**Wall-mounted reading lamp**

**Who needs it and why**
- People who read in bed or in an armchair and have no room for a table lamp.
- They need a shaded light on the wall that they can aim by hand, with no cord in sight.

**Use**
- It stays where it is left, in any position, with a bulb of up to 100 g.
- Aiming takes one hand and no more than 20 N at the head.
- The wall fixing bears a 20 N pull at the head in any direction without working loose.
- With the shade pointing straight down, its centre can be set anywhere from 200 to 330 mm from the wall.
- The bulb is then hidden from the side.
- The switch is on the lamp. The bulb is changed without tools.

**Size and mass**
- Wall unit: at most 140 mm high, switch included, and 65 mm wide.
- Shade: at most 220 mm across and 280 mm high.
- Mass without bulb: at most 0.7 kg.

**Electrical**
- 230 V, 50 Hz, Class I, IP20, for dry rooms; IEC 60598.
- One E27 bulb of up to 60 W, 60 mm across and 110 mm long, with at least 25 mm of air between bulb and shade.

**Wall interface**
- Two 4 mm screws in plugs, one above the other, 90 mm apart within 3 mm.
- The supply cable comes out of the wall between them, with cores of up to 2.5 mm².
- One installer can connect the supply without holding the lamp.

**Volume**
- 10,000 a year.

---

**An arm that stays put**

The arm decides most of this lamp, so I start there. It must reach, hold and still give way to one hand.

One option is a jointed arm. Holding about 1.8 N m on a friction disc of 10 mm mean radius, with two faces and a friction of 0.2, takes 1.8 / (2 × 0.2 × 0.01) = 450 N of spring force. I would need several such joints to aim up, out and sideways, and the wires would have to cross each one. A gooseneck bends every way, holds by friction between its windings and has a bore for the wires. I choose a bought one, 13 mm across and 370 mm long, of which 340 mm bends.

For reach, I take its tightest bend as a 70 mm radius. A quarter turn uses 110 mm of arm. With that turn at the far end, the shade's axis hangs 52 + 15 + 230 + 70 = 367 mm from the wall, where 52 is the housing's depth and 15 the stiff ferrule. With the turn next to the ferrule it hangs at 137 mm. That covers 200 to 330 mm.

The worst load on the arm is straight and level with the heavy bulb. From the point where the coil starts I count 0.23 kg of arm at 0.18 m, 0.21 kg of head at 0.45 m and 0.10 kg of bulb at 0.45 m: about 1.8 N m. A stock arm with a 6.5 mm bore holds 1.3 N m and would sag. I order a heavier winding with a 5.5 mm bore. Under its sleeve the winding is 11.5 mm across. Scaling by the cube of the steel across the section gives 1.3 × (6/5)³ = 2.2 N m. I specify 2.0 N m, which the supplier must confirm. Three 1.5 mm leads in a 4.5 mm sleeve still pass through.

**Keeping the head light**

A spun aluminium shade of 0.8 mm would weigh about 0.27 kg, some 0.16 kg more than a cloth wall on wire hoops. At half a metre that adds 0.8 N m, and the arm would drop. So the shade is linen-weave cloth laminated to PVC film, 0.4 mm thick, cut flat on a steel-rule die, rolled to a cone and glued at a lap. It is 120 mm across at the top, 200 mm at the bottom and 250 mm high.

Two hoops of 2.5 mm mild steel wire hold it round. Three spokes of the same wire carry the top hoop from a flat steel ring, which a bought shade ring clamps on the E27 holder's M40 thread. Cloth tape binds both rims to the hoops.

The user grips a steel cup over the holder. It is 42 mm across, 45 mm deep and 0.5 mm thick, deep drawn in three steps, with a flange at its mouth on which the shade's ring seats. Both ferrules have M10x1 threads with flats 8.5 mm apart. These sit in holes with flats 8.8 mm apart, so neither arm nor cup can spin and wind up the wires. An M3 screw locks the holder on a flat.

**Holding it to the wall with one knob**

The housing could be drawn in one piece, but a box 52 mm deep needs a set of drawing tools. At 10,000 a year I prefer a U of 0.8 mm DC01 from a progressive die, with flat blanked plates welded in at top and bottom. It is 115 mm high and 56 mm wide. The corners have a 14 mm radius, which leaves 28 mm of flat front.

Behind that flat lies an arm plate, 25 mm wide and 1.5 mm thick, spot welded. Per millimetre of width it is (1.5/0.8)² = 3.5 times as strong in bending as the sheet. Its ends also place the two end plates for welding, and a saddle lanced from it anchors the leads with a cable tie.

Side screws would show. Instead the housing hangs on a bracket, and one turned knob on an M4 stud draws its rim to the wall. I estimate the finger-tight pull at 90 N, from 0.072 N m / (0.2 × 4 mm). The stud sits at mid height, so it has the same lever whether the arm is pushed up or down.

The bracket is 2 mm zinc-plated steel with a raised bridge for the cable to pass under. Its upper slot stands upright and gives a 4 mm screw 3.5 mm each way. The lower slot lies across, for levelling. Ears 10 mm deep fit between the housing's sides, with 0.4 mm of play at each, and stop it turning on the stud.

**Connecting it with both hands free**

The bracket goes up alone. It carries the socket half of a polarised three-pole strip with clamps for 2.5 mm² cores, and the lamp's leads end in the plug half. A 160 mm loop of lead lets the housing be held aside while plugging in. The bracket's earth lead is soldered to a tail on the socket's earth pole, so the installer never disturbs it. A toggle switch rated 3 A sits in the live lead, against 60/230 = 0.26 A. Its plate is set 6.5 mm above the housing's lower rim, which hides the nut.

**Order of assembly**

Arm plate, earth stud and end plates are welded into the housing, which is then powder coated. The wires go through the arm; the cup, its nut and the wired holder go on the head end. The wall end enters the housing and gets its washer and nut. Earth tags, switch and cable tie follow. The shade frame is welded and coated, and the wall is rolled round both hoops and bound. On site come bracket, supply, plug, housing, knob, shade, shade ring and bulb.

**Check against the brief**

- Stays put with a 100 g bulb: to be tested. The margin is 2.0 against 1.8 N m. Straight and level, a light touch will push the head down.
- 20 N to aim: missed along one line. With the shade 200 mm from the wall, lifting it takes (2.0 + 0.6) / 0.133 = 20 N, right at the limit and still to be measured on a real arm. A push from the head straight toward the arm's root, or a pull straight away from it, takes about 2.0 / 0.091 = 22 N, since the arm's bend stands 91 mm off that line. A straighter or stiffer arm would need more. For the buyer: may the 20 N leave out that line, along which any gooseneck is stiff? Tilting only the head also needs a twist of about 2 N m from the wrist.
- 20 N on the fixing: missed sideways, otherwise to be tested, and the weakest point here. The hand loads the wall joint with up to 2.0 + 20 × 0.067 = 3.3 N m. Up or down, that pulls 3.3/0.0575 = 57 N on the stud, or about 65 N with the lamp's own weight, below the knob's 90 N. With the head raised and pulled outward and down at once, it comes to about 80 N. Sideways it is 3.3/0.028 = 118 N, so the rim can lift slightly. Taken as a plain beam on its wall screws, the bridge then sees 118 × 90/4 / 14.7 mm³ = 181 MPa, where DC01 may begin to yield. The feet bearing on the wall relieve it by an amount I haven't settled. The knob must be 14 mm aluminium on a 7 mm seat, not 7 mm steel, for 90 × 14/7 = 180 N, and the bracket S355MC, as the bridge may then see 276 MPa. Both figures rest on my guess of finger torque, so the rim's hold after a weak hand and the bracket after a strong one are still to be tested.
- Reach of 200 to 330 mm: met, 137 to 367 mm, if the arm bends to 70 mm radius.
- Bulb hidden from the side: met. Its end lies about 120 mm inside the shade's lower rim.
- Switch on the lamp, bulb change without tools: met. The bulb is reached through the 200 mm opening, or 140 mm in the smaller shade called for below.
- Wall unit: met, 127 mm high with the lever and 56 mm wide.
- Shade: met, about 201 mm across over the seam and 250 mm high.
- Mass: missed, 0.72 kg against 0.7, leads not counted. The heavy arm alone takes 0.25 kg, and I keep it because the lighter one sags. The shade must shrink to 160 mm high and 140 mm across the bottom, on 2 mm wire, which saves about 35 g of wall and 20 g of wire and still hides the bulb by 30 mm. That leaves 35 g for the leads, the bigger knob and the grip, still to be weighed.
- Class I, IP20 and IEC 60598: missed, since fingers can undo the knob and reach mains wiring, so a grub screw must lock it. The rest is to be tested. Housing, bracket and cup each have an earth path; the cup's runs through a toothed washer on a seat masked from the coating. The coated shade frame relies on the plastic holder for insulation.
- E27, 60 W: the 4 A holder and 0.5 mm² leads suit its 0.26 A, but their heat, against a rating of 180 °C, and the PVC in the smaller shade are to be tested at 60 W with a hot bulb. The steel cup may burn the aiming hand and needs an insulating grip; the same test must show that the grip stays cool enough to hold and doesn't overheat the holder.
- 25 mm of air: met, 44 mm at the globe, or about 35 mm in the smaller shade.
- Wall screws and cable: met. The slots are 90 mm apart and give 3.5 mm each way against 3. Between them, three 2.5 mm² cores, each about 3.4 mm thick, make a 7.3 mm bundle in the grommet's 8 mm bore.
- No cord in sight: met. The supply enters behind the housing, and the leads run inside housing, arm and cup.
- Supply connected without holding the lamp: met.
- 10,000 a year: the processes suit it. Cost is not worked out.

**Too easy to undo, too hot to hold**

The model that follows has none of these changes yet. Knob, lock, bracket, grip and shade hold up its release, and so does the buyer's answer on the 20 N.

design.py (build123d, millimetres) builds the pieces and their assembly, and ends with product, the parts list, where each made piece names the folder of its shop programs. Its other words: bodies: what moves as one, the first standing still; joins: how the copies of a body hold; joints: a tree, each at 0 in the pose drawn; holds_by: the pair that keeps a setting, or hand, or load; cables: drawn only; order: each copy with the way it comes from, and how far; show: about six seconds of the product at work; stands: false if it is held, hung or bolted down; mounted: what a wall, door or bench holds; in_place: wound, tied or threaded where it sits; yearly: how many are made in a year; spec: the ratings, loads, sizes and flows of such a product.

FILE: design.py
import math
from itertools import accumulate
from operator import mul

from build123d import *


LOW = (Align.CENTER, Align.CENTER, Align.MIN)
HIGH = (Align.CENTER, Align.CENTER, Align.MAX)

# Housing: the wall is at x = 0, and heights count from the housing's lower rim
HANG = 350  # lower rim above the shade's lowest point
HOUSING_H = 115
HOUSING_D = 52
HOUSING_W = 56
CORNER_R = 14
SHEET, PLATE_T = 0.8, 0.8  # the shell and its end plates
WELD_GAP = 0.1  # round the end plates
ARM_Z = 86
KNOB_Z = HOUSING_H / 2
EARTH_Z, EARTH_L = 104, 8  # the earth stud
SWITCH_X = 31
SWITCH_PLATE_Z = 6.5  # set back, so that the rim hides the switch's nut
SWITCH_HOLE = 6.2  # for the M6x0.75 bush
LUG_HOLE, LUG_OFFSET = 2.4, 6.4  # for the keyed washer's lug
M10_HOLE = 10.3  # for the M10x1 lamp thread
FLATS, FLATS_HOLE = 8.5, 8.8  # on both ferrules' threads and in their holes, so that neither arm nor cup can turn
STUD_HOLE = 5
ROOM_LO, ROOM_HI = SWITCH_PLATE_Z + PLATE_T, HOUSING_H - PLATE_T
ARM_PLATE_W, ARM_PLATE_T = 25, 1.5  # carries the arm's moment to the stud; both end plates seat on its ends for welding
ARM_PLATE_L, ARM_PLATE_Z = ROOM_HI - ROOM_LO, (ROOM_LO + ROOM_HI) / 2
SADDLE_Z, SADDLE_L, SADDLE_W, SADDLE_H = 36, 17, 4, 3  # lanced from the arm plate, for the tie that anchors the leads

# Wall bracket
BRACKET_T, BEND_R = 2, 2
SIDE_PLAY, END_PLAY = 0.4, 1  # to the housing's sides and switch plate; the top plate rests on the upper foot and its ears
BRACKET_LO, BRACKET_HI = ROOM_LO + END_PLAY, ROOM_HI
FOOT_W = HOUSING_W - 2 * SHEET - 2 * SIDE_PLAY
FOOT_L, FOOT_R, EAR_H = 12, 2, 10
BRIDGE_W, BRIDGE_H = 26, 12
BRIDGE_LO, BRIDGE_HI = BRACKET_LO + 17, BRACKET_HI - 20
SLOT_L, SLOT_W, SLOT_PITCH = 11, 4.5, 90  # for two 4 mm wall screws in plugs, which are left out
SLOT_Z = BRACKET_HI - 8.5  # this slot stands upright and takes up the pitch; the lower one lies across and levels the lamp
ARROW_Y, ARROW_Z, ARROW_W, ARROW_L, ARROW_R = 12, BRACKET_HI - 5.5, 5.5, 8, 1  # punched, points up
GROMMET_Z, GROMMET_HOLE = 80, 12
STRIP_Y, STRIP_Z = -5, 41
BOND_Y, BOND_Z = -6, 67  # the bracket's earth screw
STUD_L = 50  # a screw through the bridge from behind, on which the knob draws the housing's rim against the wall

# Knob: a blind M4 nut
KNOB_D, KNOB_L, KNOB_R, KNOB_EDGE = 7, 18, 2, 0.3
KNOB_THREAD, KNOB_DRILL, KNOB_DEPTH = 13, 3.3, 15

# Gooseneck: ten equal lengths from the wall outward, each bent up (+) or down (-) by so many degrees
LINK_L = 34
LINK_TURNS = [-3, 16, 4, -17, -25, -27, -24, -17, -13, -10]
SLEEVE_D = 13
ARM_BORE, ARM_RADIUS = 5.5, 70  # the heavy winding's free bore and tightest bend
ARM_D, BALL_D = 11.5, 11.3
LINK_MOST = math.degrees(LINK_L / ARM_RADIUS)
FERRULE_D, FERRULE_L = 14, 15
FERRULE_THREAD, NUT_H = 12, 3  # M10x1

# Head: z runs from the top of the cup toward the bulb
CUP_D, CUP_R = 42, 6
CUP_H, CUP_T = 45, 0.5
KEY_HOLE = 4  # in the cup's back, to the holder's locking screw
FLANGE_D, FLANGE_R = 50, 2.4  # the shade's seat
HOLDER_D, HOLDER_H, HOLDER_FLOOR = 40, 57, 28.5  # E27 holder with an M40x2.5 skirt
ENTRY_D, ENTRY_H = 14, 11  # its metal M10x1 entry
LOCK_Z, LOCK_L = 4.5, 4  # the entry's M3 locking screw, which bears on the ferrule's flat
E27, CONTACT_H = 26.4, 1.5
BULB_D, BULB_L, BULB_CAP, BULB_SEAM = 60, 108, 23, 62  # A60

# Shade
SHADE_TOP_D, SHADE_D, SHADE_H = 120, 200, 250
SHADE_Z = 14  # top rim below the top of the cup
WALL_T, WIRE = 0.4, 2.5  # cloth with its backing, which ends at the hoops, and the frame's wire
LAP = 10  # degrees of glued overlap at the seam, 10 mm at the top
RISE, RISE_FLAT, LAP_STEP = 60, 0.55, 0.55  # so many degrees before the seam a short flat starts the outer end up, to ride this high over the inner one
BAND = 6  # the cloth binding shows this wide at each rim
TAPE_T, WRAP, TUCK, LAND = 0.2, 190, 45, 4  # it runs so many degrees round the hoop, back to the wall at this angle, and is stuck flat there
RING_D, RING_HOLE, RING_T = 63, 41, 1  # fits the holder's M40x2.5 skirt
SPOKES, SPOKE_START, SPOKE_ANGLE, SPOKE_R = 3, 26, 48, 4
SNIP = 3.5  # in the top binding at each spoke

ROLL_R = WIRE / 2 + TAPE_T
TOP_HOOP = Vector(SHADE_TOP_D / 2 - ROLL_R - WALL_T, SHADE_Z + ROLL_R)
BOTTOM_HOOP = Vector(SHADE_D / 2 - ROLL_R - WALL_T, SHADE_Z + SHADE_H - ROLL_R)
SLANT = (BOTTOM_HOOP - TOP_HOOP).length
FLARE = math.degrees(math.asin((BOTTOM_HOOP.X - TOP_HOOP.X) / SLANT))
# A section of the shade's wall: x runs down the slant from the top hoop's wire, y outward
WALL = Plane.XZ * Location(TOP_HOOP, 90 - FLARE) * Rot(180, 0, 0)
SPOKE_Z = CUP_H - WIRE / 2
SPOKE_KNEE = TOP_HOOP.X - (SPOKE_Z - TOP_HOOP.Y) / math.tan(math.radians(SPOKE_ANGLE))
SPOKE_RISE = (SPOKE_Z - TOP_HOOP.Y) / math.sin(math.radians(SPOKE_ANGLE)) - WIRE / 2

# Bought switch, plug-in terminal strip, tie and solder tags
BUSH_L, CASE_L, CASE_W, CASE_H, COVER_T = 9, 13.2, 7.9, 9.7, 0.6
LEVER_PIVOT, LEVER_L, THROW = 6.9, 11, 25
LUGS, LUG_L, KEYED_WASHER_T = (-4.7, 0), 4.2, 0.5
POLE_PITCH, STRIP_W, STRIP_H, POLE_Z, POLE_H, CLAMP_Y = 8, 16.5, 13, 3.4, 6.4, 4.2
PLUG_W, PLUG_CLAMP_Y, PIN_D, PIN_L = 11, 1.3, 2.8, 7
TAIL_W, TAIL_T, TAIL_EYE, TAIL_Y, TAIL_Z = 3, 0.8, 1.4, 4.2, 9  # the solder tail on the socket's earth pole, and where its eye lies
TIE_W, TIE_T, LEAD_D, BUNDLE = 2.5, 1, 1.5, 3.3
TAGS = {3: (5.5, 3.2, 3, 1.4), 4: (7, 4.3, 3.5, 1.6)}  # thread: ring, hole, tail's width, eye
TAG_EYE = {3: 10.5, 4: 12.25}  # from the screw
TAG_T, LOCK_T = 0.3, 0.6
HOLDER_Z = CUP_T + LOCK_T + NUT_H  # the holder stands on the cup's own nut

# Threads in the bridge as y, z and diameter
BRIDGE_TAPS = [(0, KNOB_Z, 4), (BOND_Y, BOND_Z, 3), (STRIP_Y, STRIP_Z - POLE_PITCH / 2, 2.5), (STRIP_Y, STRIP_Z + POLE_PITCH / 2, 2.5)]


def plan(inset):
    """The housing's outline from above, drawn in at the sides and the front."""
    with BuildSketch() as outline:
        Rectangle(HOUSING_D - inset, HOUSING_W - 2 * inset, align=(Align.MIN, Align.CENTER))
        fillet(outline.vertices().group_by(Axis.X)[-1], CORNER_R - inset)
    return outline.sketch


def keyed_hole():
    """For a ferrule's thread with its two flats."""
    with BuildSketch() as hole:
        Circle(M10_HOLE / 2)
        Rectangle(FLATS_HOLE, M10_HOLE + 1, mode=Mode.INTERSECT)
    return hole.sketch


def front_holes():
    """For the arm and the stud."""
    with BuildSketch() as holes:
        with Locations((0, ARM_Z)):
            add(keyed_hole())
        with Locations((0, KNOB_Z)):
            Circle(STUD_HOLE / 2)
    return holes.sketch


def make_housing():
    with BuildPart() as housing:
        with BuildSketch():
            add(plan(0))
            add(plan(SHEET), mode=Mode.SUBTRACT)
        extrude(amount=HOUSING_H)
        with BuildSketch(Plane.YZ.offset(HOUSING_D)):
            add(front_holes())
        extrude(amount=-SHEET, mode=Mode.SUBTRACT)
    return housing.part


def make_arm_plate():
    with BuildPart() as plate:
        with BuildSketch():
            RectangleRounded(ARM_PLATE_W, ARM_PLATE_L, 2 * ARM_PLATE_T)
            with Locations((0, -ARM_PLATE_Z)):
                add(front_holes(), mode=Mode.SUBTRACT)
        extrude(amount=ARM_PLATE_T)
        heel = ARM_PLATE_T * math.tan(math.radians(45 / 2))
        for face, length, mode in ((0, SADDLE_L + heel, Mode.ADD), (ARM_PLATE_T, SADDLE_L - heel, Mode.SUBTRACT)):  # the saddle and the hollow behind it
            with BuildSketch(Plane.YZ), Locations((SADDLE_Z - ARM_PLATE_Z, face)):
                Trapezoid(length, SADDLE_H, 45, rotation=180, align=(Align.CENTER, Align.MIN))
            extrude(amount=SADDLE_W / 2, both=True, mode=mode)
    return plate.part


def make_top_plate():
    with BuildPart() as plate:
        extrude(plan(SHEET + WELD_GAP), PLATE_T)
        fillet(plate.edges().filter_by(Axis.Z).group_by(Axis.X)[0], PLATE_T / 2)
    return plate.part


def make_switch_plate():
    with BuildPart() as plate:
        add(make_top_plate())
        with Locations((SWITCH_X, 0)):
            Hole(SWITCH_HOLE / 2)
        with Locations((SWITCH_X + LUG_OFFSET, 0)):
            Hole(LUG_HOLE / 2)
    return plate.part


def make_wall_bracket():
    t = BRACKET_T
    with BuildPart() as bracket:
        with BuildSketch(Plane.XZ):  # two feet and the bridge between them
            with BuildLine():
                FilletPolyline((t / 2, BRACKET_LO), (t / 2, BRIDGE_LO + t / 2), (BRIDGE_H - t / 2, BRIDGE_LO + t / 2), (BRIDGE_H - t / 2, BRIDGE_HI - t / 2),
                               (t / 2, BRIDGE_HI - t / 2), (t / 2, BRACKET_HI), radius=BEND_R + t / 2)
                offset(amount=t / 2, side=Side.BOTH)
            make_face()
            with Locations((0, BRACKET_LO)):
                Rectangle(BRIDGE_H, BRACKET_HI - BRACKET_LO, align=Align.MIN, mode=Mode.INTERSECT)
        extrude(amount=BRIDGE_W / 2, both=True)
        with BuildSketch(Plane.XY.offset(BRACKET_LO), Plane.XY.offset(BRACKET_HI - FOOT_L)):  # turned-up ears guide the housing and keep it from turning
            with Locations((EAR_H, 0)):
                RectangleRounded(2 * EAR_H, FOOT_W, BEND_R + t)
                RectangleRounded(2 * (EAR_H - t), FOOT_W - 2 * t, BEND_R, mode=Mode.SUBTRACT)
            Rectangle(2 * EAR_H, FOOT_W, mode=Mode.INTERSECT)
        extrude(amount=FOOT_L)
        tips = bracket.edges().filter_by(Axis.Y).filter_by_position(Axis.X, EAR_H - 0.1, EAR_H + 0.1).filter_by(lambda edge: edge.length < FOOT_L)
        roots = bracket.edges().filter_by(Axis.X).filter_by(lambda edge: abs(edge.center().Y) < FOOT_W / 3 and edge.center().X < t and edge.length < FOOT_L)
        fillet(tips + roots.sort_by(Axis.Z)[:2] + roots.sort_by(Axis.Z)[-2:], FOOT_R)
        with BuildSketch(Plane.YZ) as holes:
            with Locations((ARROW_Y, ARROW_Z)):
                Triangle(a=ARROW_W, b=ARROW_L, c=ARROW_L)
            fillet(holes.vertices(), ARROW_R)
            with Locations(Location((0, SLOT_Z), 90), (0, SLOT_Z - SLOT_PITCH)):
                SlotOverall(SLOT_L, SLOT_W)
            for y, z, d in [(0, GROMMET_Z, GROMMET_HOLE), *BRIDGE_TAPS]:
                with Locations((y, z)):
                    Circle(d / 2)
        extrude(amount=BRIDGE_H, mode=Mode.SUBTRACT)
    return bracket.part


def make_knob():
    with BuildPart() as knob:
        Cylinder(KNOB_D / 2, KNOB_L, align=LOW)
        fillet(knob.edges().sort_by(Axis.Z)[-1], KNOB_R)
        chamfer(knob.edges().sort_by(Axis.Z)[0], KNOB_EDGE)
        Cylinder(4 / 2, KNOB_THREAD, align=LOW, mode=Mode.SUBTRACT)
        Cylinder(KNOB_DRILL / 2, KNOB_DEPTH, align=LOW, mode=Mode.SUBTRACT)
    return knob.part


def cup_form(inset, flange=FLANGE_D, thickness=CUP_T):
    """The cup's outside or, drawn in by its wall, its inside."""
    r, under = CUP_D / 2 - inset, CUP_H - CUP_T + inset
    with BuildPart() as form:
        with BuildSketch(Plane.XZ) as half:
            Polygon((0, inset), (r, inset), (r, under), (flange / 2, under), (flange / 2, under + thickness), (0, under + thickness), align=None)
            for end, radius in ((-1, FLANGE_R + inset), (0, CUP_R - inset)):  # the wall runs round into the flange and into the top
                fillet(half.vertices().group_by(Axis.X)[1].sort_by(Axis.Y)[end], radius)
        revolve(axis=Axis.Z)
    return form.part


def across(y, z):
    """A place in the head, with z pointing to its back."""
    return Location((0, y, z), (-90, 0, 0))


def make_holder_cup():
    with BuildPart() as cup:
        add(cup_form(0))
        add(cup_form(CUP_T), mode=Mode.SUBTRACT)
        with BuildSketch():
            add(keyed_hole(), rotation=90)
        extrude(amount=CUP_T, mode=Mode.SUBTRACT)
        with Locations(across(0, HOLDER_Z + LOCK_Z)):
            Cylinder(KEY_HOLE / 2, CUP_D, align=LOW, mode=Mode.SUBTRACT)
    return cup.part


def make_washer(bore, outside, thickness):
    with BuildPart() as ring:
        Cylinder(outside / 2, thickness, align=LOW)
        Hole(bore / 2)
    return ring.part


def make_centre_ring():
    return make_washer(RING_HOLE, RING_D, RING_T)


def make_top_hoop():
    with BuildPart() as hoop:
        Torus(TOP_HOOP.X, WIRE / 2)
    return hoop.part


def make_bottom_hoop():
    with BuildPart() as hoop:
        Torus(BOTTOM_HOOP.X, WIRE / 2)
    return hoop.part


def make_spoke():
    knee = Vector(SPOKE_KNEE, 0, SPOKE_Z)
    with BuildPart() as spoke:
        with BuildLine() as path:
            FilletPolyline((SPOKE_START, 0, SPOKE_Z), knee, knee + Vector(SPOKE_RISE, 0).rotate(Axis.Y, SPOKE_ANGLE), radius=SPOKE_R)
        with BuildSketch(Plane((SPOKE_START, 0, SPOKE_Z), z_dir=(1, 0, 0))):
            Circle(WIRE / 2)
        sweep(path=path.wire())
    return spoke.part


def make_shade_wall():
    """The inner end lies at +x; the outer end laps it and is glued there."""
    with BuildSketch(WALL) as section, Locations((0, WIRE / 2)):
        Rectangle(SLANT, WALL_T, align=Align.MIN)
    last, flat = section.sketch.rotate(Axis.Z, -RISE), Vector(0, RISE_FLAT).rotate(Axis.Z, -RISE)
    with BuildPart() as wall:
        revolve(section.sketch.face(), Axis.Z, 360 - RISE)
        extrude(last, RISE_FLAT, dir=flat)
        revolve(last.translate(flat).face(), Axis(flat, (0, 0, 1)), RISE + LAP)
    return wall.part


def binding(hoop):
    """Cloth tape that binds the wall to the hoop which lies this far down the slant."""
    run = WIRE / 2 * (1 + math.cos(math.radians(TUCK))) / math.sin(math.radians(TUCK))
    with BuildPart() as tape:
        for start, arc, thick in ((LAP, 360 - LAP - RISE, WALL_T), (-RISE, LAP + RISE, WALL_T + LAP_STEP)):  # along the wall, and over the seam
            with BuildSketch(Rot(0, 0, start) * WALL):
                with BuildLine():
                    wrap = CenterArc((0, 0), WIRE / 2, 270 + TUCK - WRAP, WRAP)
                    Polyline((BAND, WIRE / 2 + thick), (0, WIRE / 2 + thick), wrap @ 0)
                    tuck = PolarLine(wrap @ 1, run, TUCK)
                    PolarLine(tuck @ 1, LAND, 0)
                    offset(amount=TAPE_T, side=Side.RIGHT)
                make_face()
                if hoop:
                    mirror(about=Plane.YZ.offset(hoop / 2), mode=Mode.REPLACE)
            revolve(axis=Axis.Z, revolution_arc=arc)
    return tape.part


def make_top_binding():
    with BuildPart() as tape:
        add(binding(0))
        with Locations((0, 0, TOP_HOOP.Y)), PolarLocations(TOP_HOOP.X, SPOKES, 180 / SPOKES):
            Box(2 * WIRE, SNIP, 3 * WIRE, align=(Align.MAX, Align.CENTER, Align.MIN), mode=Mode.SUBTRACT)
    return tape.part


def make_bottom_binding():
    return binding(SLANT)


def along(turn):
    """From the start of a link to its end, with z along the arm."""
    radius = LINK_L / math.radians(turn)
    return Pos(-radius, 0, 0) * Rot(0, -turn, 0) * Pos(radius, 0, 0)


def ball():
    with BuildPart() as end:
        Sphere(BALL_D / 2, arc_size1=0, align=None)
        Hole(ARM_BORE / 2)
    return end.part


def make_arm_link(k):
    turn = LINK_TURNS[k]
    with BuildPart() as link:
        with BuildSketch():
            Circle(ARM_D / 2)
            Circle(ARM_BORE / 2, mode=Mode.SUBTRACT)
        revolve(axis=Axis((-LINK_L / math.radians(turn), 0, 0), (0, -turn, 0)), revolution_arc=abs(turn))
        Sphere(BALL_D / 2, mode=Mode.SUBTRACT)
        with Locations(along(turn)):
            add(ball())
    return link.part


def ferrule():
    with BuildPart() as end:
        Cylinder(FERRULE_D / 2, FERRULE_L, align=LOW)
        chamfer(end.edges().sort_by(Axis.Z)[-1], (FERRULE_D - SLEEVE_D) / 2, 6, reference=end.faces().sort_by(Axis.Z)[-1])
        Cylinder(10 / 2, FERRULE_THREAD, align=HIGH)
        Cylinder(ARM_BORE / 2, 2 * FERRULE_L, mode=Mode.SUBTRACT)
        with GridLocations(0, FLATS + 2, 1, 2):  # flats
            Box(FERRULE_D, 2, FERRULE_THREAD, align=HIGH, mode=Mode.SUBTRACT)
    return end.part


def make_wall_ferrule():
    with BuildPart() as end:
        add(ferrule())
        with Locations((0, 0, FERRULE_L)):
            add(ball())
    return end.part


def make_head_ferrule():
    with BuildPart() as end:
        add(ferrule())
        with Locations((0, 0, FERRULE_L)):
            Sphere(BALL_D / 2, mode=Mode.SUBTRACT)
    return end.part


def make_holder_body():
    with BuildPart() as body:
        with Locations((0, 0, 2)):
            Cylinder(HOLDER_D / 2, HOLDER_H - 2, align=LOW)
        fillet(body.edges().sort_by(Axis.Z)[0], 11)
        Cylinder(ENTRY_D / 2, ENTRY_H, align=LOW, mode=Mode.SUBTRACT)
        with Locations((0, 0, ENTRY_H)):  # room for the wires
            Cylinder(HOLDER_D / 2 - 3, HOLDER_FLOOR - ENTRY_H - 3, align=LOW, mode=Mode.SUBTRACT)
        with Locations((0, 0, HOLDER_H)):
            CounterBoreHole(E27 / 2 + 0.5, HOLDER_D / 2 - 3, 8, HOLDER_H - HOLDER_FLOOR)
        add(make_holder_contacts(), mode=Mode.SUBTRACT)
        Box(KEY_HOLE, HOLDER_D, LOCK_Z + KEY_HOLE / 2, align=(Align.CENTER, Align.MIN, Align.MIN), mode=Mode.SUBTRACT)  # the way to the locking screw
    return body.part


def make_holder_entry():
    """Screws on the ferrule, is locked on its flat, and earths the head."""
    with BuildPart() as entry:
        Cylinder(ENTRY_D / 2 + 2, 2, align=LOW)
        Cylinder(ENTRY_D / 2, ENTRY_H, align=LOW)
        Hole(10 / 2)
        with Locations(across(0, LOCK_Z)):
            Cylinder(3 / 2, ENTRY_D, align=LOW, mode=Mode.SUBTRACT)
        with Locations((0, ENTRY_D / 2, ENTRY_H)):  # earth terminal
            Box(3, 3, 4, align=LOW)
    return entry.part


def make_holder_contacts():
    with BuildPart() as contacts:
        with Locations((0, 0, HOLDER_FLOOR + 4)):  # screw shell, captive in the body
            add(make_washer(E27, E27 + 2.4, 16))
        with Locations((0, 0, HOLDER_FLOOR)):  # sprung centre contact
            Cylinder(3.5, CONTACT_H, align=LOW)
        with Locations((0, 0, HOLDER_FLOOR - 6)):  # live terminal
            Box(3, 3, 6, align=LOW)
        with Locations((0, -E27 / 2 - 0.5, HOLDER_FLOOR - 6)):  # neutral terminal
            Box(3, 1, 11, align=LOW)
    return contacts.part


def make_shade_ring():
    with BuildPart() as ring:
        Cylinder(57 / 2, 3, align=LOW)
        Cylinder(45 / 2, 9, align=LOW)
        with PolarLocations(45 / 2, 16):  # finger ribs
            Cylinder(0.9, 9, align=LOW)
        Hole(HOLDER_D / 2)
    return ring.part


def make_bulb_cap():
    with BuildPart() as cap:
        with BuildSketch(Plane.XZ):
            Polygon((0, 0), (4, 0), (E27 / 2, 6), (E27 / 2, BULB_CAP), (0, BULB_CAP), align=None)
        revolve(axis=Axis.Z)
    return cap.part


def make_bulb_globe():
    with BuildPart() as globe:
        with Locations((0, 0, BULB_L - BULB_D / 2)):
            Sphere(BULB_D / 2)
            Sphere(BULB_D / 2 - 1.2, mode=Mode.SUBTRACT)
        split(bisect_by=Plane.XY.offset(BULB_SEAM))
    return globe.part


def make_bulb_body():
    rim = math.sqrt((BULB_D / 2) ** 2 - (BULB_L - BULB_D / 2 - BULB_SEAM) ** 2)
    with BuildPart() as body:
        with BuildSketch(Plane.XZ):
            with BuildLine():
                side = RadiusArc((14.5, BULB_CAP), (rim, BULB_SEAM), 80)
                Polyline(side @ 0, (0, BULB_CAP), (0, BULB_SEAM), side @ 1)
            make_face()
        revolve(axis=Axis.Z)
    return body.part


def make_switch_case():
    with BuildPart() as case:
        with Locations((0, 0, -COVER_T)):
            Box(CASE_L, CASE_W, CASE_H - COVER_T, align=HIGH)
    return case.part


def make_switch_bush():
    with BuildPart() as bush:
        Box(CASE_L, CASE_W, COVER_T, align=HIGH)  # the case's cover, which the nut draws up against
        Cylinder(6 / 2, BUSH_L, align=LOW)
        chamfer(bush.edges().sort_by(Axis.Z)[-1], 0.4)
        with Locations((6 / 2, 0)):  # keyway
            Box(0.9, 1, BUSH_L, align=LOW, mode=Mode.SUBTRACT)
        with Locations((0, 0, BUSH_L)):
            Hole(2.2, 4.5)
    return bush.part


def make_switch_lever():
    with BuildPart() as lever:
        Sphere(2.15)
        Cone(1, 1.5, LEVER_L, align=LOW)
        with Locations((0, 0, LEVER_L)):
            Sphere(1.5)
    return lever.part

def make_switch_lugs():
    with BuildPart() as lugs:
        with Locations(*[(x, 0, -CASE_H) for x in LUGS]):
            Box(0.8, 2, LUG_L, align=HIGH)
    return lugs.part


def make_switch_sleeve():
    with BuildPart() as sleeve:
        with BuildSketch(Plane.XY.offset(-2)):
            RectangleRounded(CASE_L + 1, CASE_W + 1, 0.5)
            Rectangle(CASE_L - 0.06, CASE_W - 0.06, mode=Mode.SUBTRACT)  # shrunk tight
        extrude(amount=-18)
    return sleeve.part


def make_keyed_washer():
    with BuildPart() as keyed:
        with BuildSketch():
            Circle(11 / 2)
            Circle(SWITCH_HOLE / 2, mode=Mode.SUBTRACT)
            with Locations((2.6, 0)):  # key
                Rectangle(1, 0.9, align=(Align.MIN, Align.CENTER))
            with Locations((LUG_OFFSET + KEYED_WASHER_T / 2, 0)):
                Rectangle(2, 2, align=(Align.MAX, Align.CENTER))
        extrude(amount=KEYED_WASHER_T)
        with Locations((LUG_OFFSET, 0)):  # lug
            Box(KEYED_WASHER_T, 2, KEYED_WASHER_T + PLATE_T, align=LOW)
    return keyed.part


def poles():
    return GridLocations(POLE_PITCH, 0, 3, 1)


def strip_half(width, clamp):
    """Socket or plug: three poles, each with one shrouded screw."""
    with BuildPart() as half:
        Box(2 * POLE_PITCH, 5, 2.5, align=LOW)
        with poles():
            Box(POLE_PITCH - 1, width, POLE_H, align=LOW)
            with Locations((0, clamp)):
                Cylinder(3, STRIP_H, align=LOW)
            with Locations((0, clamp, POLE_Z)):
                Cylinder(2, STRIP_H, align=LOW, mode=Mode.SUBTRACT)
            with Locations((0, 0, POLE_Z)):
                Cylinder(2.2, width, rotation=(90, 0, 0), mode=Mode.SUBTRACT)
    return half.part


def strip_tubes(width, clamp):
    with BuildPart() as tubes:
        with poles(), Locations((0, 0, POLE_Z)):
            Cylinder(2.2, width - 4, rotation=(90, 0, 0))
            with Locations((0, clamp)):  # clamp screws
                Cylinder(1.95, 6, align=LOW)
                with Locations((0, 0, 6)):
                    Box(4, 0.8, 1.8, mode=Mode.SUBTRACT)
            Cylinder(PIN_D / 2, width, rotation=(90, 0, 0), mode=Mode.SUBTRACT)
    return tubes.part


def earth_tail():
    """Part of the socket's earth pole. It takes the bracket's lead for good, so the house's earth has the clamp to itself."""
    with BuildPart() as tail:
        with BuildSketch(Plane.YZ), Locations((TAIL_Y, TAIL_Z)):
            Circle(TAIL_W / 2)
            Rectangle(TAIL_W, TAIL_Z - POLE_Z - 2, align=(Align.CENTER, Align.MAX))
            Circle(TAIL_EYE / 2, mode=Mode.SUBTRACT)
        extrude(amount=TAIL_T / 2, both=True)
    return tail.part


def make_strip_housing():
    with BuildPart() as housing:
        add(strip_half(STRIP_W, -CLAMP_Y))
        add(earth_tail(), mode=Mode.SUBTRACT)
        with GridLocations(POLE_PITCH, 0, 2, 1):
            Hole(2.7 / 2)
    return housing.part


def make_strip_clamps():
    with BuildPart() as clamps:
        add(strip_tubes(STRIP_W, -CLAMP_Y))
        add(earth_tail())
    return clamps.part


def make_lead_plug():
    return strip_half(PLUG_W, PLUG_CLAMP_Y)


def make_plug_pins():
    with BuildPart() as pins:
        add(strip_tubes(PLUG_W, PLUG_CLAMP_Y))
        with poles(), Locations((0, -2, POLE_Z)):
            Cylinder(PIN_D / 2, PLUG_W / 2 - 2 + PIN_L, rotation=(90, 0, 0), align=LOW)
    return pins.part


def make_cable_tie():
    """Drawn tight round the saddle and the three leads that lie on it."""
    room = ARM_PLATE_T + BUNDLE
    with BuildPart() as tie:
        with BuildSketch(Plane.XY.offset(-TIE_W / 2)):
            RectangleRounded(room + 2 * TIE_T, SADDLE_W + 2 * TIE_T, TIE_T)
            Rectangle(room, SADDLE_W, mode=Mode.SUBTRACT)
        extrude(amount=TIE_W)
        with Locations((-room / 2, 0)):  # head
            Box(3.6, 5, 4.7, align=(Align.MAX, Align.CENTER, Align.CENTER))
    return tie.part


def make_grommet():
    with BuildPart() as grommet:
        with Locations((0, 0, -BRACKET_T / 2)):
            Cylinder(GROMMET_HOLE / 2 + 2, BRACKET_T + 4)
            fillet(grommet.edges().filter_by(GeomType.CIRCLE), 0.8)
        with Locations((0, 0, -BRACKET_T)):
            add(make_washer(GROMMET_HOLE, 2 * GROMMET_HOLE, BRACKET_T), mode=Mode.SUBTRACT)
        Hole(GROMMET_HOLE / 2 - 2)
    return grommet.part


def make_locking_screw():
    with BuildPart() as screw:
        Cylinder(3 / 2, LOCK_L, align=HIGH)
        with BuildSketch():
            RegularPolygon(1.5 / 2, 6, major_radius=False)
        extrude(amount=-1.5, mode=Mode.SUBTRACT)
    return screw.part


def make_earth_stud():
    with BuildPart() as stud:
        Cylinder(5.5 / 2, 1, align=LOW)
        Cylinder(4 / 2, EARTH_L, align=LOW)
    return stud.part


def make_tag(d):
    ring, hole, tail, eye = TAGS[d]
    with BuildPart() as lug:
        with BuildSketch():
            Circle(ring / 2)
            SlotCenterPoint((TAG_EYE[d] / 2, 0), (TAG_EYE[d], 0), tail)
            Circle(hole / 2, mode=Mode.SUBTRACT)
            with Locations((TAG_EYE[d], 0)):
                Circle(eye / 2, mode=Mode.SUBTRACT)
        extrude(amount=TAG_T)
    return lug.part


def make_nut(d, flats, height):
    with BuildPart() as hexagon:
        with BuildSketch():
            RegularPolygon(flats / 2, 6, major_radius=False)
            Circle(d / 2, mode=Mode.SUBTRACT)
        extrude(amount=height)
    return hexagon.part


def make_pan_screw(d, length, head, height):
    with BuildPart() as screw:
        Cylinder(head / 2, height, align=LOW)
        fillet(screw.edges().sort_by(Axis.Z)[-1], height / 2)
        Cylinder(d / 2, length, align=HIGH)
        with Locations((0, 0, height)), PolarLocations(0, 2, angular_range=180):  # cross recess
            Box(d, d / 5, height, mode=Mode.SUBTRACT)
    return screw.part


def outward(x, z, y=0):
    """A place in the wall unit, with z pointing away from the wall."""
    return Location((x, y, HANG + z), (0, 90, 0))


def inward(x, z):
    return Location((x, 0, HANG + z), (0, -90, 0))


UNIT = Pos(0, 0, HANG)
INSIDE = HOUSING_D - SHEET
BEHIND = INSIDE - ARM_PLATE_T
ROOT = outward(HOUSING_D, ARM_Z)
STATIONS = list(accumulate(map(along, LINK_TURNS), mul, initial=ROOT * Pos(0, 0, FERRULE_L)))
HEAD = STATIONS[-1] * Pos(0, 0, FERRULE_L)
HOLDER = HEAD * Pos(0, 0, HOLDER_Z)
BULB = HOLDER * Pos(0, 0, HOLDER_FLOOR + CONTACT_H)
SHADE = HEAD * Rot(0, 0, 90)  # seam at the back
SWITCH = UNIT * Location((SWITCH_X, 0, SWITCH_PLATE_Z + PLATE_T + KEYED_WASHER_T), (180, 0, 0))
STRIP = outward(BRIDGE_H, STRIP_Z, STRIP_Y)
PLUG = STRIP * Pos(0, (STRIP_W + PLUG_W) / 2, 0)
TIE = UNIT * Pos(BEHIND - SADDLE_H + (ARM_PLATE_T - BUNDLE) / 2, 0, SADDLE_Z)
EARTH = inward(BEHIND, EARTH_Z) * Rot(0, 0, 90)
EARTH_TAGS = [EARTH * Pos(0, 0, 1), EARTH * Pos(0, 0, 1 + TAG_T) * Rot(0, 0, 180)]
BOND = outward(BRIDGE_H, BOND_Z, BOND_Y) * Rot(0, 0, -90)

if __name__ == "__main__":
    assembly = Compound(children=[
        UNIT * make_housing(),  # Housing-1
        outward(BEHIND, ARM_PLATE_Z) * Rot(0, 0, 90) * make_arm_plate(),  # Arm plate-1
        UNIT * Pos(0, 0, HOUSING_H - PLATE_T) * make_top_plate(),  # Top plate-1
        UNIT * Pos(0, 0, SWITCH_PLATE_Z) * make_switch_plate(),  # Switch plate-1
        UNIT * make_wall_bracket(),  # Wall bracket-1
        inward(BRIDGE_H - BRACKET_T, KNOB_Z) * make_pan_screw(4, STUD_L, 8, 3.1),  # Stud-1
        outward(BRIDGE_H, KNOB_Z) * make_nut(4, 7, 3.2),  # Locknut-1
        outward(HOUSING_D, KNOB_Z) * make_knob(),  # Knob-1
        outward(BRIDGE_H, GROMMET_Z) * make_grommet(),  # Grommet-1
        STRIP * make_strip_housing(),  # Terminal strip-1
        STRIP * make_strip_clamps(),  # Terminal clamps-1
        PLUG * make_lead_plug(),  # Lead plug-1
        PLUG * make_plug_pins(),  # Plug pins-1
        TIE * make_cable_tie(),  # Cable tie-1
        *[STRIP * Pos(side * POLE_PITCH / 2, 0, POLE_H) * make_pan_screw(2.5, 10, 5, 2.1) for side in (-1, 1)],  # Strip screw
        BOND * make_tag(3),  # Bracket earth tag-1
        BOND * Pos(0, 0, TAG_T) * make_washer(3.2, 6, LOCK_T),  # Toothed washer M3-1
        BOND * Pos(0, 0, TAG_T + LOCK_T) * make_pan_screw(3, 5, 5.6, 2.4),  # Bracket earth screw-1
        EARTH * make_earth_stud(),  # Earth stud-1
        *[place * make_tag(4) for place in EARTH_TAGS],  # Earth tag
        EARTH * Pos(0, 0, 1 + 2 * TAG_T) * make_washer(4.3, 8, LOCK_T),  # Toothed washer M4-1
        EARTH * Pos(0, 0, 1 + 2 * TAG_T + LOCK_T) * make_nut(4, 7, 3.2),  # Earth nut-1
        SWITCH * make_switch_case(),  # Switch case-1
        SWITCH * make_switch_bush(),  # Switch bush-1
        SWITCH * make_switch_lugs(),  # Switch terminals-1
        SWITCH * Location((0, 0, LEVER_PIVOT), (0, -THROW / 2, 0)) * make_switch_lever(),  # Switch lever-1
        SWITCH * make_switch_sleeve(),  # Switch sleeve-1
        SWITCH * make_keyed_washer(),  # Keyed washer-1
        SWITCH * Pos(0, 0, KEYED_WASHER_T + PLATE_T) * make_washer(6.4, 11, LOCK_T),  # Toothed washer M6-1
        SWITCH * Pos(0, 0, KEYED_WASHER_T + PLATE_T + LOCK_T) * make_nut(6, 8, 2),  # Switch nut-1
        ROOT * make_wall_ferrule(),  # Wall ferrule-1
        STATIONS[0] * make_arm_link(0),  # Gooseneck A-1
        STATIONS[1] * make_arm_link(1),  # Gooseneck B-1
        STATIONS[2] * make_arm_link(2),  # Gooseneck C-1
        STATIONS[3] * make_arm_link(3),  # Gooseneck D-1
        STATIONS[4] * make_arm_link(4),  # Gooseneck E-1
        STATIONS[5] * make_arm_link(5),  # Gooseneck F-1
        STATIONS[6] * make_arm_link(6),  # Gooseneck G-1
        STATIONS[7] * make_arm_link(7),  # Gooseneck H-1
        STATIONS[8] * make_arm_link(8),  # Gooseneck I-1
        STATIONS[9] * make_arm_link(9),  # Gooseneck J-1
        HEAD * Rot(180, 0, 0) * make_head_ferrule(),  # Head ferrule-1
        inward(BEHIND, ARM_Z) * make_washer(10.5, 18, LOCK_T),  # Toothed washer M10-1
        inward(BEHIND - LOCK_T, ARM_Z) * make_nut(10, 14, NUT_H),  # Arm nut-1
        HEAD * make_holder_cup(),  # Holder cup-1
        HEAD * Pos(0, 0, CUP_T) * make_washer(10.5, 18, LOCK_T),  # Toothed washer M10-2
        HEAD * Pos(0, 0, CUP_T + LOCK_T) * make_nut(10, 14, NUT_H),  # Arm nut-2
        HOLDER * make_holder_body(),  # Lamp holder-1
        HOLDER * make_holder_entry(),  # Holder earth terminal-1
        HOLDER * make_holder_contacts(),  # Holder contacts-1
        HOLDER * across(FLATS / 2 + LOCK_L, LOCK_Z) * make_locking_screw(),  # Locking screw-1
        HEAD * Pos(0, 0, CUP_H) * make_centre_ring(),  # Centre ring-1
        *[SHADE * Rot(0, 0, (k + 0.5) * 360 / SPOKES) * make_spoke() for k in range(SPOKES)],  # Spoke
        SHADE * Pos(0, 0, TOP_HOOP.Y) * make_top_hoop(),  # Top hoop-1
        SHADE * Pos(0, 0, BOTTOM_HOOP.Y) * make_bottom_hoop(),  # Bottom hoop-1
        SHADE * make_shade_wall(),  # Shade wall-1
        SHADE * make_top_binding(),  # Top binding-1
        SHADE * make_bottom_binding(),  # Bottom binding-1
        HEAD * Pos(0, 0, CUP_H + RING_T) * make_shade_ring(),  # Shade ring-1
        BULB * make_bulb_cap(),  # Bulb cap-1
        BULB * make_bulb_body(),  # Bulb body-1
        BULB * make_bulb_globe(),  # Bulb globe-1
    ])


def point(place, x=0, y=0, z=0):
    return list((place * Pos(x, y, z)).position)


def thread(male, d, pitch, start, end):
    return {"male": male, "d": d, "pitch": pitch, "from": [0, 0, start], "to": [0, 0, end]}


def made(folder, material, finish, **more):
    return {"folder": folder, "material": material, "finish": finish, **more}


def bought(name, material, finish, grams, **more):
    return {"bought": name, "material": material, "finish": finish, "grams": grams, **more}


def via(place, xyz, way=(0, 0, 1), body="wall unit"):
    return [body, point(place, *xyz), list(Vector(point(place, *way)) - place.position)]


def wire(colour, *through, d=LEAD_D, insulation="FEP plastic"):
    """The lamp's own leads are 0.5 mm2 in FEP, which bears 180 C at the holder."""
    return {"d": d, "finish": {"brown": "#6b3f20", "blue": "#2559b5", "green-yellow": "#8fb52a"}[colour] + " " + insulation, "through": list(through)}


def to_socket(pole):
    return [via(STRIP, (pole, y, POLE_Z), (0, 1, 0)) for y in (-STRIP_W / 2, -CLAMP_Y)]


def supply(colour, pole, y, z):
    """A core of the house wiring, from the wall through the grommet to its pole."""
    return wire(colour, via(UNIT, (0, y, GROMMET_Z + z), OUT), via(UNIT, (BRIDGE_H + 3, y, GROMMET_Z + z), OUT), via(UNIT, (22, -21 - pole / 2.5, KNOB_Z + 4), (0, 0, -1)),
                *to_socket(pole), d=2.6, insulation="PVC plastic")


def from_plug(pole):
    """A loop of 160 mm, so that the housing can be held aside to plug in; then the tie, which takes any pull off the joints beyond it."""
    y, (dx, dy, _) = 21 + pole / 4, Vector(-BUNDLE / 4, 0).rotate(Axis.Z, 120 * pole / POLE_PITCH)
    return [*(via(PLUG, (pole, at, POLE_Z), (0, 1, 0)) for at in (PLUG_CLAMP_Y, PLUG_W / 2)),
            via(UNIT, (20, y, 62)), via(UNIT, (20, y, 86)), via(UNIT, (28, y, 94), OUT), *(via(UNIT, (36, y, z), (0, 0, -1)) for z in (86, 32)),
            via(UNIT, (42, 10, 22 - pole / 4), (0, -1, 0)), *(via(TIE, (dx - ARM_PLATE_T / 2, dy, z)) for z in (-3, 3))]


def through_arm(angle=0, off=0.9):
    """One of the three wires that lie side by side in the arm's bore."""
    x, y, _ = Vector(off, 0).rotate(Axis.Z, angle)
    return [via(ROOT, (x, y, -FERRULE_THREAD - 2)), *(via(place, (x, y, 0), body=body) for place, body in zip(STATIONS, [*ARM_BODIES, "head"])),
            via(HOLDER, (x, y, ENTRY_H + 3), body="head")]


def bend_range(k):
    """As far each way as the arm's tightest bend allows."""
    drawn = (LINK_TURNS[k] + LINK_TURNS[k + 1]) / 2
    aside = math.floor(math.sqrt(LINK_MOST ** 2 - drawn ** 2))
    return {"lean": [math.ceil(-LINK_MOST - drawn), math.floor(LINK_MOST - drawn)], "tilt": [-aside, aside], "turn": [-2, 2]}  # a wound arm only springs a little when twisted


def pose(**ways):
    return {f"{bend}.{way}": ways[way][k] if way in ways else 0 for way in ("lean", "tilt") for k, bend in enumerate(BENDS)}


NEUTRAL_POLE, EARTH_POLE, LIVE_POLE = -POLE_PITCH, 0, POLE_PITCH
ARM_UNIT = "gooseneck 13 mm x 370, heavy winding, bore 5.5, thin black shrink sleeve, slim M10x1 ferrules with flats, holds 2 N m"
HOLDER_UNIT = "lamp holder E27, 40 x 57, metal M10x1 entry with earth terminal, 250 V, 4 A, T180"
BULB_UNIT = "LED bulb E27, A60, 230 V, 8 W, 806 lm"
SWITCH_UNIT = "miniature toggle switch, M6x0.75 bush, on-off, SPST, 3 A 250 V"
STRIP_UNIT = "plug-in terminal strip, shrouded socket half with a solder tail on its earth pole, polarised, 3 poles at 8 mm, 2.5 mm2, 250 V, 10 A"
PLUG_UNIT = "plug-in terminal strip, plug half with leading earth pin, polarised, 3 poles at 8 mm, 250 V, 10 A"
BLACK = "#262626 paint"
SPOKE_COPIES = [f"Spoke-{k + 1}" for k in range(SPOKES)]
LINKS = [f"Gooseneck {letter}" for letter in "ABCDEFGHIJ"]
ARM_COPIES = [f"{name}-1" for name in LINKS]
ARM_BODIES = ["wall unit", *LINKS[1:-1], "head"]
BENDS = [f"bend {k}" for k in range(1, len(LINKS))]
HOLDER_COPIES = ["Lamp holder-1", "Holder earth terminal-1", "Holder contacts-1"]
BULB_COPIES = ["Bulb cap-1", "Bulb body-1", "Bulb globe-1"]
DOWN = list(HEAD.z_axis.direction)
UP = list(-HEAD.z_axis.direction)
OVER_LEVER = [[0, 0, -BUSH_L], [-3, 0, -13]]
OUT, BACK = [1, 0, 0], [-1, 0, 0]

product = {
    "name": "Gooseneck wall lamp with fabric shade",
    "yearly": 10000,
    "pieces": {
        "Housing": made("housing", "steel DC01", BLACK),
        "Arm plate": made("arm_plate", "steel DC01", BLACK),
        "Top plate": made("top_plate", "steel DC01", BLACK),
        "Switch plate": made("switch_plate", "steel DC01", BLACK),
        "Wall bracket": made("wall_bracket", "steel DC01", "zinc steel"),
        "Knob": made("knob", "free-cutting steel 11SMnPb30", BLACK, threads=[thread(False, 4, 0.7, 0, KNOB_THREAD)]),
        "Holder cup": made("holder_cup", "steel DC01", BLACK),
        "Centre ring": made("centre_ring", "steel DC01", BLACK),
        "Spoke": made("spoke", "mild steel S235", BLACK),
        "Top hoop": made("top_hoop", "mild steel S235", BLACK),
        "Bottom hoop": made("bottom_hoop", "mild steel S235", BLACK),
        "Shade wall": made("shade_wall", "PVC", "black fabric"),  # linen-weave cloth laminated to PVC shade film
        **{name: bought("self-adhesive bias cloth binding for lampshades, 20 wide, cut to length", "fabric", "black fabric", grams) for name, grams in (("Top binding", 1), ("Bottom binding", 1.7))},
        **{name: bought(ARM_UNIT, "steel", "black rubber", 22) for name in LINKS},
        **{name: bought(ARM_UNIT, "steel", "black rubber", 14, threads=[thread(True, 10, 1, 0, -FERRULE_THREAD)]) for name in ("Wall ferrule", "Head ferrule")},
        "Lamp holder": bought(HOLDER_UNIT, "pbt, glass-filled", "black plastic", 24, threads=[thread(True, HOLDER_D, 2.5, HOLDER_H, HOLDER_FLOOR)]),
        "Holder earth terminal": bought(HOLDER_UNIT, "steel", "zinc steel", 6, threads=[
            thread(False, 10, 1, 0, ENTRY_H), {"male": False, "d": 3, "pitch": 0.5, "from": [0, ENTRY_D / 2, LOCK_Z], "to": [0, 10 / 2, LOCK_Z]}]),
        "Locking screw": {"bought": f"ISO4026 M3x{LOCK_L}"},
        "Holder contacts": bought(HOLDER_UNIT, "brass", "brass", 6.5, threads=[thread(False, E27, 3.63, HOLDER_FLOOR + 20, HOLDER_FLOOR + 4)]),
        "Shade ring": bought("shade ring E27, 57 x 9, M40x2.5", "pbt, glass-filled", "black plastic", 9, threads=[thread(False, HOLDER_D, 2.5, 0, 9)]),
        "Bulb cap": bought(BULB_UNIT, "brass, nickel-plated", "nickel", 6, threads=[thread(True, E27, 3.63, BULB_CAP, 6)]),
        "Bulb body": bought(BULB_UNIT, "pbt over aluminium", "white plastic", 18),
        "Bulb globe": bought(BULB_UNIT, "pc", "opal white", 12),
        "Switch case": bought(SWITCH_UNIT, "thermoset plastic", "black plastic", 1.2),
        "Switch bush": bought(SWITCH_UNIT, "brass", "nickel plated", 1.6, threads=[thread(True, 6, 0.75, 0, BUSH_L)]),
        "Switch terminals": bought(SWITCH_UNIT, "brass", "tinned", 0.1),
        "Switch lever": bought(SWITCH_UNIT, "brass", "chrome", 0.9),
        "Switch sleeve": bought("heat-shrink sleeve 19 x 18, polyolefin, 600 V", "polyolefin", "black rubber", 0.4, flexible=True),
        "Keyed washer": bought("keyed washer for an M6 toggle bush", "steel", "zinc steel", 0.3),
        "Switch nut": bought("thin panel nut M6x0.75, hexagon 8, 2 thick, brass", "brass", "nickel", 0.5, threads=[thread(False, 6, 0.75, 0, 2)]),
        "Terminal strip": bought(STRIP_UNIT, "pa6", "white plastic", 2.6),
        "Terminal clamps": bought(STRIP_UNIT, "brass", "brass", 3.4),
        "Lead plug": bought(PLUG_UNIT, "pa6", "white plastic", 1.6),
        "Plug pins": bought(PLUG_UNIT, "brass", "brass", 3.4),
        "Cable tie": bought("cable tie 2.5 x 100, nylon, 80 N", "pa66", "natural white nylon", 0.3, flexible=True),
        "Grommet": bought("rubber grommet for a 12 mm hole, 12 x 8, 2 mm panel", "rubber", "black rubber", 0.9, flexible=True),
        "Earth stud": bought(f"weld stud M4 x {EARTH_L}, ISO 13918 PT, steel 4.8, copper plated", "mild steel S235", "copper plated steel", 0.8, threads=[thread(True, 4, 0.7, 2, EARTH_L)]),
        "Earth tag": bought("solder tag M4, straight", "brass, tinned", "tinned", 0.15),
        "Bracket earth tag": bought("solder tag M3, straight", "brass, tinned", "tinned", 0.1),
        **{f"Toothed washer M{d}": bought(f"toothed lock washer DIN 6797 M{d}", "spring steel", "zinc steel", grams) for d, grams in ((3, 0.1), (4, 0.2), (6, 0.3), (10, 0.8))},
        "Arm nut": bought("thin panel nut M10x1, hexagon 14, 3 thick, brass", "brass", "nickel", 2.5, threads=[thread(False, 10, 1, 0, NUT_H)]),
        "Stud": bought(f"pan head screw DIN 7985 M4 x {STUD_L}, fully threaded", "steel", "zinc steel", 5, threads=[thread(True, 4, 0.7, 0, -STUD_L)]),
        **{name: {"bought": "ISO4032 M4"} for name in ("Locknut", "Earth nut")},
        "Strip screw": {"bought": "ISO7045 M2.5x10"},
        "Bracket earth screw": {"bought": "ISO7045 M3x5"},
    },
    "bodies": {
        "wall unit": ["Wall bracket-1"],
        **{body: [copy] for body, copy in zip(ARM_BODIES[1:-1], ARM_COPIES[1:])},
        "lever": ["Switch lever-1"],
        "head": [ARM_COPIES[-1], "Head ferrule-1", "Holder cup-1", "Toothed washer M10-2", "Arm nut-2", *HOLDER_COPIES, "Locking screw-1", "Centre ring-1", *SPOKE_COPIES,
                 "Top hoop-1", "Bottom hoop-1", "Shade wall-1", "Top binding-1", "Bottom binding-1", "Shade ring-1", *BULB_COPIES],
    },
    "joins": [
        ["Arm plate-1", "Housing-1", "weld"],  # spot welds, dressed before coating
        ["Top plate-1", "Housing-1", "weld"],  # TIG, ground flush
        ["Switch plate-1", "Housing-1", "weld"],  # TIG tacks inside the rim; the jig closes the sides on both plates
        ["Earth stud-1", "Arm plate-1", "weld"],  # stud weld
        *[[spoke, other, "weld"] for spoke in SPOKE_COPIES for other in ("Centre ring-1", "Top hoop-1")],  # resistance welds
        *[[f"{rim} binding-1", other, "glue"] for rim in ("Top", "Bottom") for other in ("Shade wall-1", f"{rim} hoop-1")],  # self-adhesive
        ["Switch sleeve-1", "Switch case-1", "press"],  # shrunk on by heat
        ["Grommet-1", "Wall bracket-1", "snap"],
        ["Plug pins-1", "Terminal clamps-1", "press"],  # the sockets are sprung
        ["Cable tie-1", "Arm plate-1", "tie"],
    ],

    "joints": [
        {"name": "switch", "type": "hinge", "on": "wall unit", "moves": "lever", "at": point(SWITCH, 0, 0, LEVER_PIVOT), "axis": [0, -1, 0], "range": [0, THROW],
         "holds_by": ["Switch lever-1", "Switch bush-1"]},  # the switch's own over-centre spring holds it
        # The arm bends all along its length, and friction between its windings holds it
        *[{"name": name, "type": "ball", "on": ARM_BODIES[k], "moves": ARM_BODIES[k + 1], "at": point(STATIONS[k + 1]), "axis": list(STATIONS[k + 1].z_axis.direction),
           "range": bend_range(k), "holds_by": ARM_COPIES[k:k + 2]} for k, name in enumerate(BENDS)],
    ],
    "order": [
        {"group": "bracket", "steps": [
            {"put": ["Wall bracket-1"]},
            {"put": ["Stud-1"], "from": BACK, "travel": 60},
            {"put": ["Locknut-1"], "from": OUT, "travel": 60},
            {"put": ["Grommet-1"], "from": OUT, "travel": 10},
            {"put": ["Terminal strip-1", "Terminal clamps-1"], "from": OUT, "travel": 60},
            {"put": ["Strip screw-1", "Strip screw-2"], "from": OUT, "travel": 30},
            {"put": ["Bracket earth tag-1"], "from": OUT, "travel": 30},
            {"put": ["Toothed washer M3-1"], "from": OUT, "travel": 30},
            {"put": ["Bracket earth screw-1"], "from": OUT, "travel": 30}]},
        {"group": "shade", "steps": [
            {"put": ["Centre ring-1"]},
            {"put": SPOKE_COPIES, "from": UP, "travel": 40},
            {"put": ["Top hoop-1"], "from": UP, "travel": 40},
            {"put": ["Shade wall-1"], "from": UP, "travel": 280},  # rolled round both hoops at once
            {"put": ["Bottom hoop-1"], "from": DOWN, "travel": 20},
            {"put": ["Top binding-1", "Bottom binding-1"], "in_place": "wound"}]},
        {"group": "switch", "steps": [
            {"put": ["Switch case-1", "Switch bush-1", "Switch terminals-1", "Switch lever-1"]},
            {"put": ["Switch sleeve-1"], "from": [0, 0, 1], "travel": 20},
            {"put": ["Keyed washer-1"], "path": OVER_LEVER}]},
        {"group": "arm", "steps": [
            {"put": ["Wall ferrule-1", *ARM_COPIES, "Head ferrule-1"]},
            {"put": ["Holder cup-1"], "from": DOWN, "travel": 20},
            {"put": ["Toothed washer M10-2"], "from": DOWN, "travel": 60},
            {"put": ["Arm nut-2"], "from": DOWN, "travel": 60},
            {"put": HOLDER_COPIES, "from": DOWN, "travel": 60},  # wired first and run on by its skirt, while the leads still turn freely in the arm
            {"put": ["Locking screw-1"], "from": [0, 1, 0], "travel": 20}]},  # the holder is turned back until the screw's hole faces the cup's, and so the flat
        {"group": "housing", "steps": [
            {"put": ["Housing-1"]},
            *[{"put": [copy], "from": BACK, "travel": 60} for copy in ("Arm plate-1", "Earth stud-1")],
            {"put": ["Top plate-1", "Switch plate-1"], "from": BACK, "travel": 60},
            {"put": ["@arm"], "from": OUT, "travel": 20},
            {"put": ["Toothed washer M10-1"], "from": BACK, "travel": 60},
            {"put": ["Arm nut-1"], "from": BACK, "travel": 60},
            *[{"put": [copy], "from": BACK, "travel": 60} for copy in ("Earth tag-1", "Earth tag-2", "Toothed washer M4-1", "Earth nut-1")],
            {"put": ["@switch"], "path": [[0, 0, BUSH_L], [3, 0, 13], [-55, 0, 0]]},
            {"put": ["Toothed washer M6-1"], "path": OVER_LEVER},
            {"put": ["Switch nut-1"], "path": OVER_LEVER},
            {"put": ["Cable tie-1"], "in_place": "tied"}]},
        {"put": ["@bracket"]},  # screwed to the wall and wired to the supply alone, with both hands free
        {"put": ["Lead plug-1", "Plug pins-1"], "from": [0, 1, 0], "travel": 10},
        {"put": ["@housing"], "from": OUT, "travel": 70},
        {"put": ["Knob-1"], "from": OUT, "travel": 15},
        {"put": ["@shade"], "from": DOWN, "travel": 60},
        {"put": ["Shade ring-1"], "from": DOWN, "travel": 230},
        {"put": BULB_COPIES, "from": DOWN, "travel": 240},
    ],
    "cables": [
        supply("green-yellow", EARTH_POLE, -1.7, 1), supply("blue", NEUTRAL_POLE, 0, -1.8), supply("brown", LIVE_POLE, 1.7, 1),
        wire("brown", *from_plug(LIVE_POLE), via(UNIT, (36, 5, 47), BACK), via(SWITCH, (LUGS[0], 0, -22)), via(SWITCH, (LUGS[0], 0, -CASE_H - 3))),
        wire("brown", via(SWITCH, (LUGS[1], 0, -CASE_H - 3), (0, 0, -1)), via(SWITCH, (LUGS[1], 0, -22), (0, 0, -1)), via(UNIT, (30, -7, KNOB_Z)), *through_arm(0),
             via(HOLDER, (0, 0, HOLDER_FLOOR - 5), body="head")),
        wire("blue", *from_plug(NEUTRAL_POLE), via(UNIT, (38, -6, KNOB_Z)), via(UNIT, (30, -3, 76)), *through_arm(-120), via(HOLDER, (0, -E27 / 2 - 0.5, HOLDER_FLOOR - 5), body="head")),
        wire("green-yellow", *from_plug(EARTH_POLE), via(UNIT, (41, 10, KNOB_Z)), via(UNIT, (40, 13, 92)), via(EARTH_TAGS[0], (TAG_EYE[4], 0, TAG_T), (0, 0, -1))),
        wire("green-yellow", via(EARTH_TAGS[1], (TAG_EYE[4], 0, TAG_T)), via(UNIT, (28, -4, 96), (0, 0, -1)), *through_arm(120), via(HOLDER, (0, ENTRY_D / 2, ENTRY_H + 3), (0, 1, 0), "head")),
        # The bracket's bond: hooked through both eyes and soldered at the factory, clear of the installer's three screws
        wire("green-yellow", via(BOND, (TAG_EYE[3], 0, TAG_T)), via(UNIT, (17, -11, 60), (0, 1, -1)), via(STRIP, (EARTH_POLE - POLE_PITCH, TAIL_Y, TAIL_Z), (1, 0, 0)),
             via(STRIP, (EARTH_POLE - TAIL_T / 2, TAIL_Y, TAIL_Z), (1, 0, 0))),
        {"d": ARM_BORE - 1, "finish": "white silicone", "through": through_arm(off=0)},  # glass and silicone sleeve over the three wires, right into the holder
        {"d": SLEEVE_D, "finish": "black rubber", "through": through_arm(off=0)[1:-1]},  # the gooseneck's own shrink sleeve
    ],
    "show": [
        {"move": {"switch": THROW}, "seconds": 0.5},
        {"light": True, "seconds": 0.7},
        {"move": pose(lean=[0, 0, 3, 6, 8, 8, 7, 5, 3]), "seconds": 1.6},
        {"move": pose(lean=[0, 0, 2, 4, 6, 6, 5, 4, 3], tilt=[11, 11, 11, 8, 4, 0, 0, 0, 0]), "seconds": 1.6},
        {"move": pose(), "seconds": 1.6},
    ],
    "spec": {"volts": 230, "watts": 60, "ip": 20, "size": [None, SHADE_D, None], "grams": 690, "mates": [["Wall bracket-1", f"holes {SLOT_PITCH}"]],
             # The hardest pull of a hand that aims the lamp: the fixings bear it whole, while the arm is meant to bend under it (from 7 N as drawn)
             "loads": [{"on": "Holder cup-1", "newtons": 20, "way": [0, 0, -1]}]},
    "stands": False,
    "mounted": ["Wall bracket-1"],
}
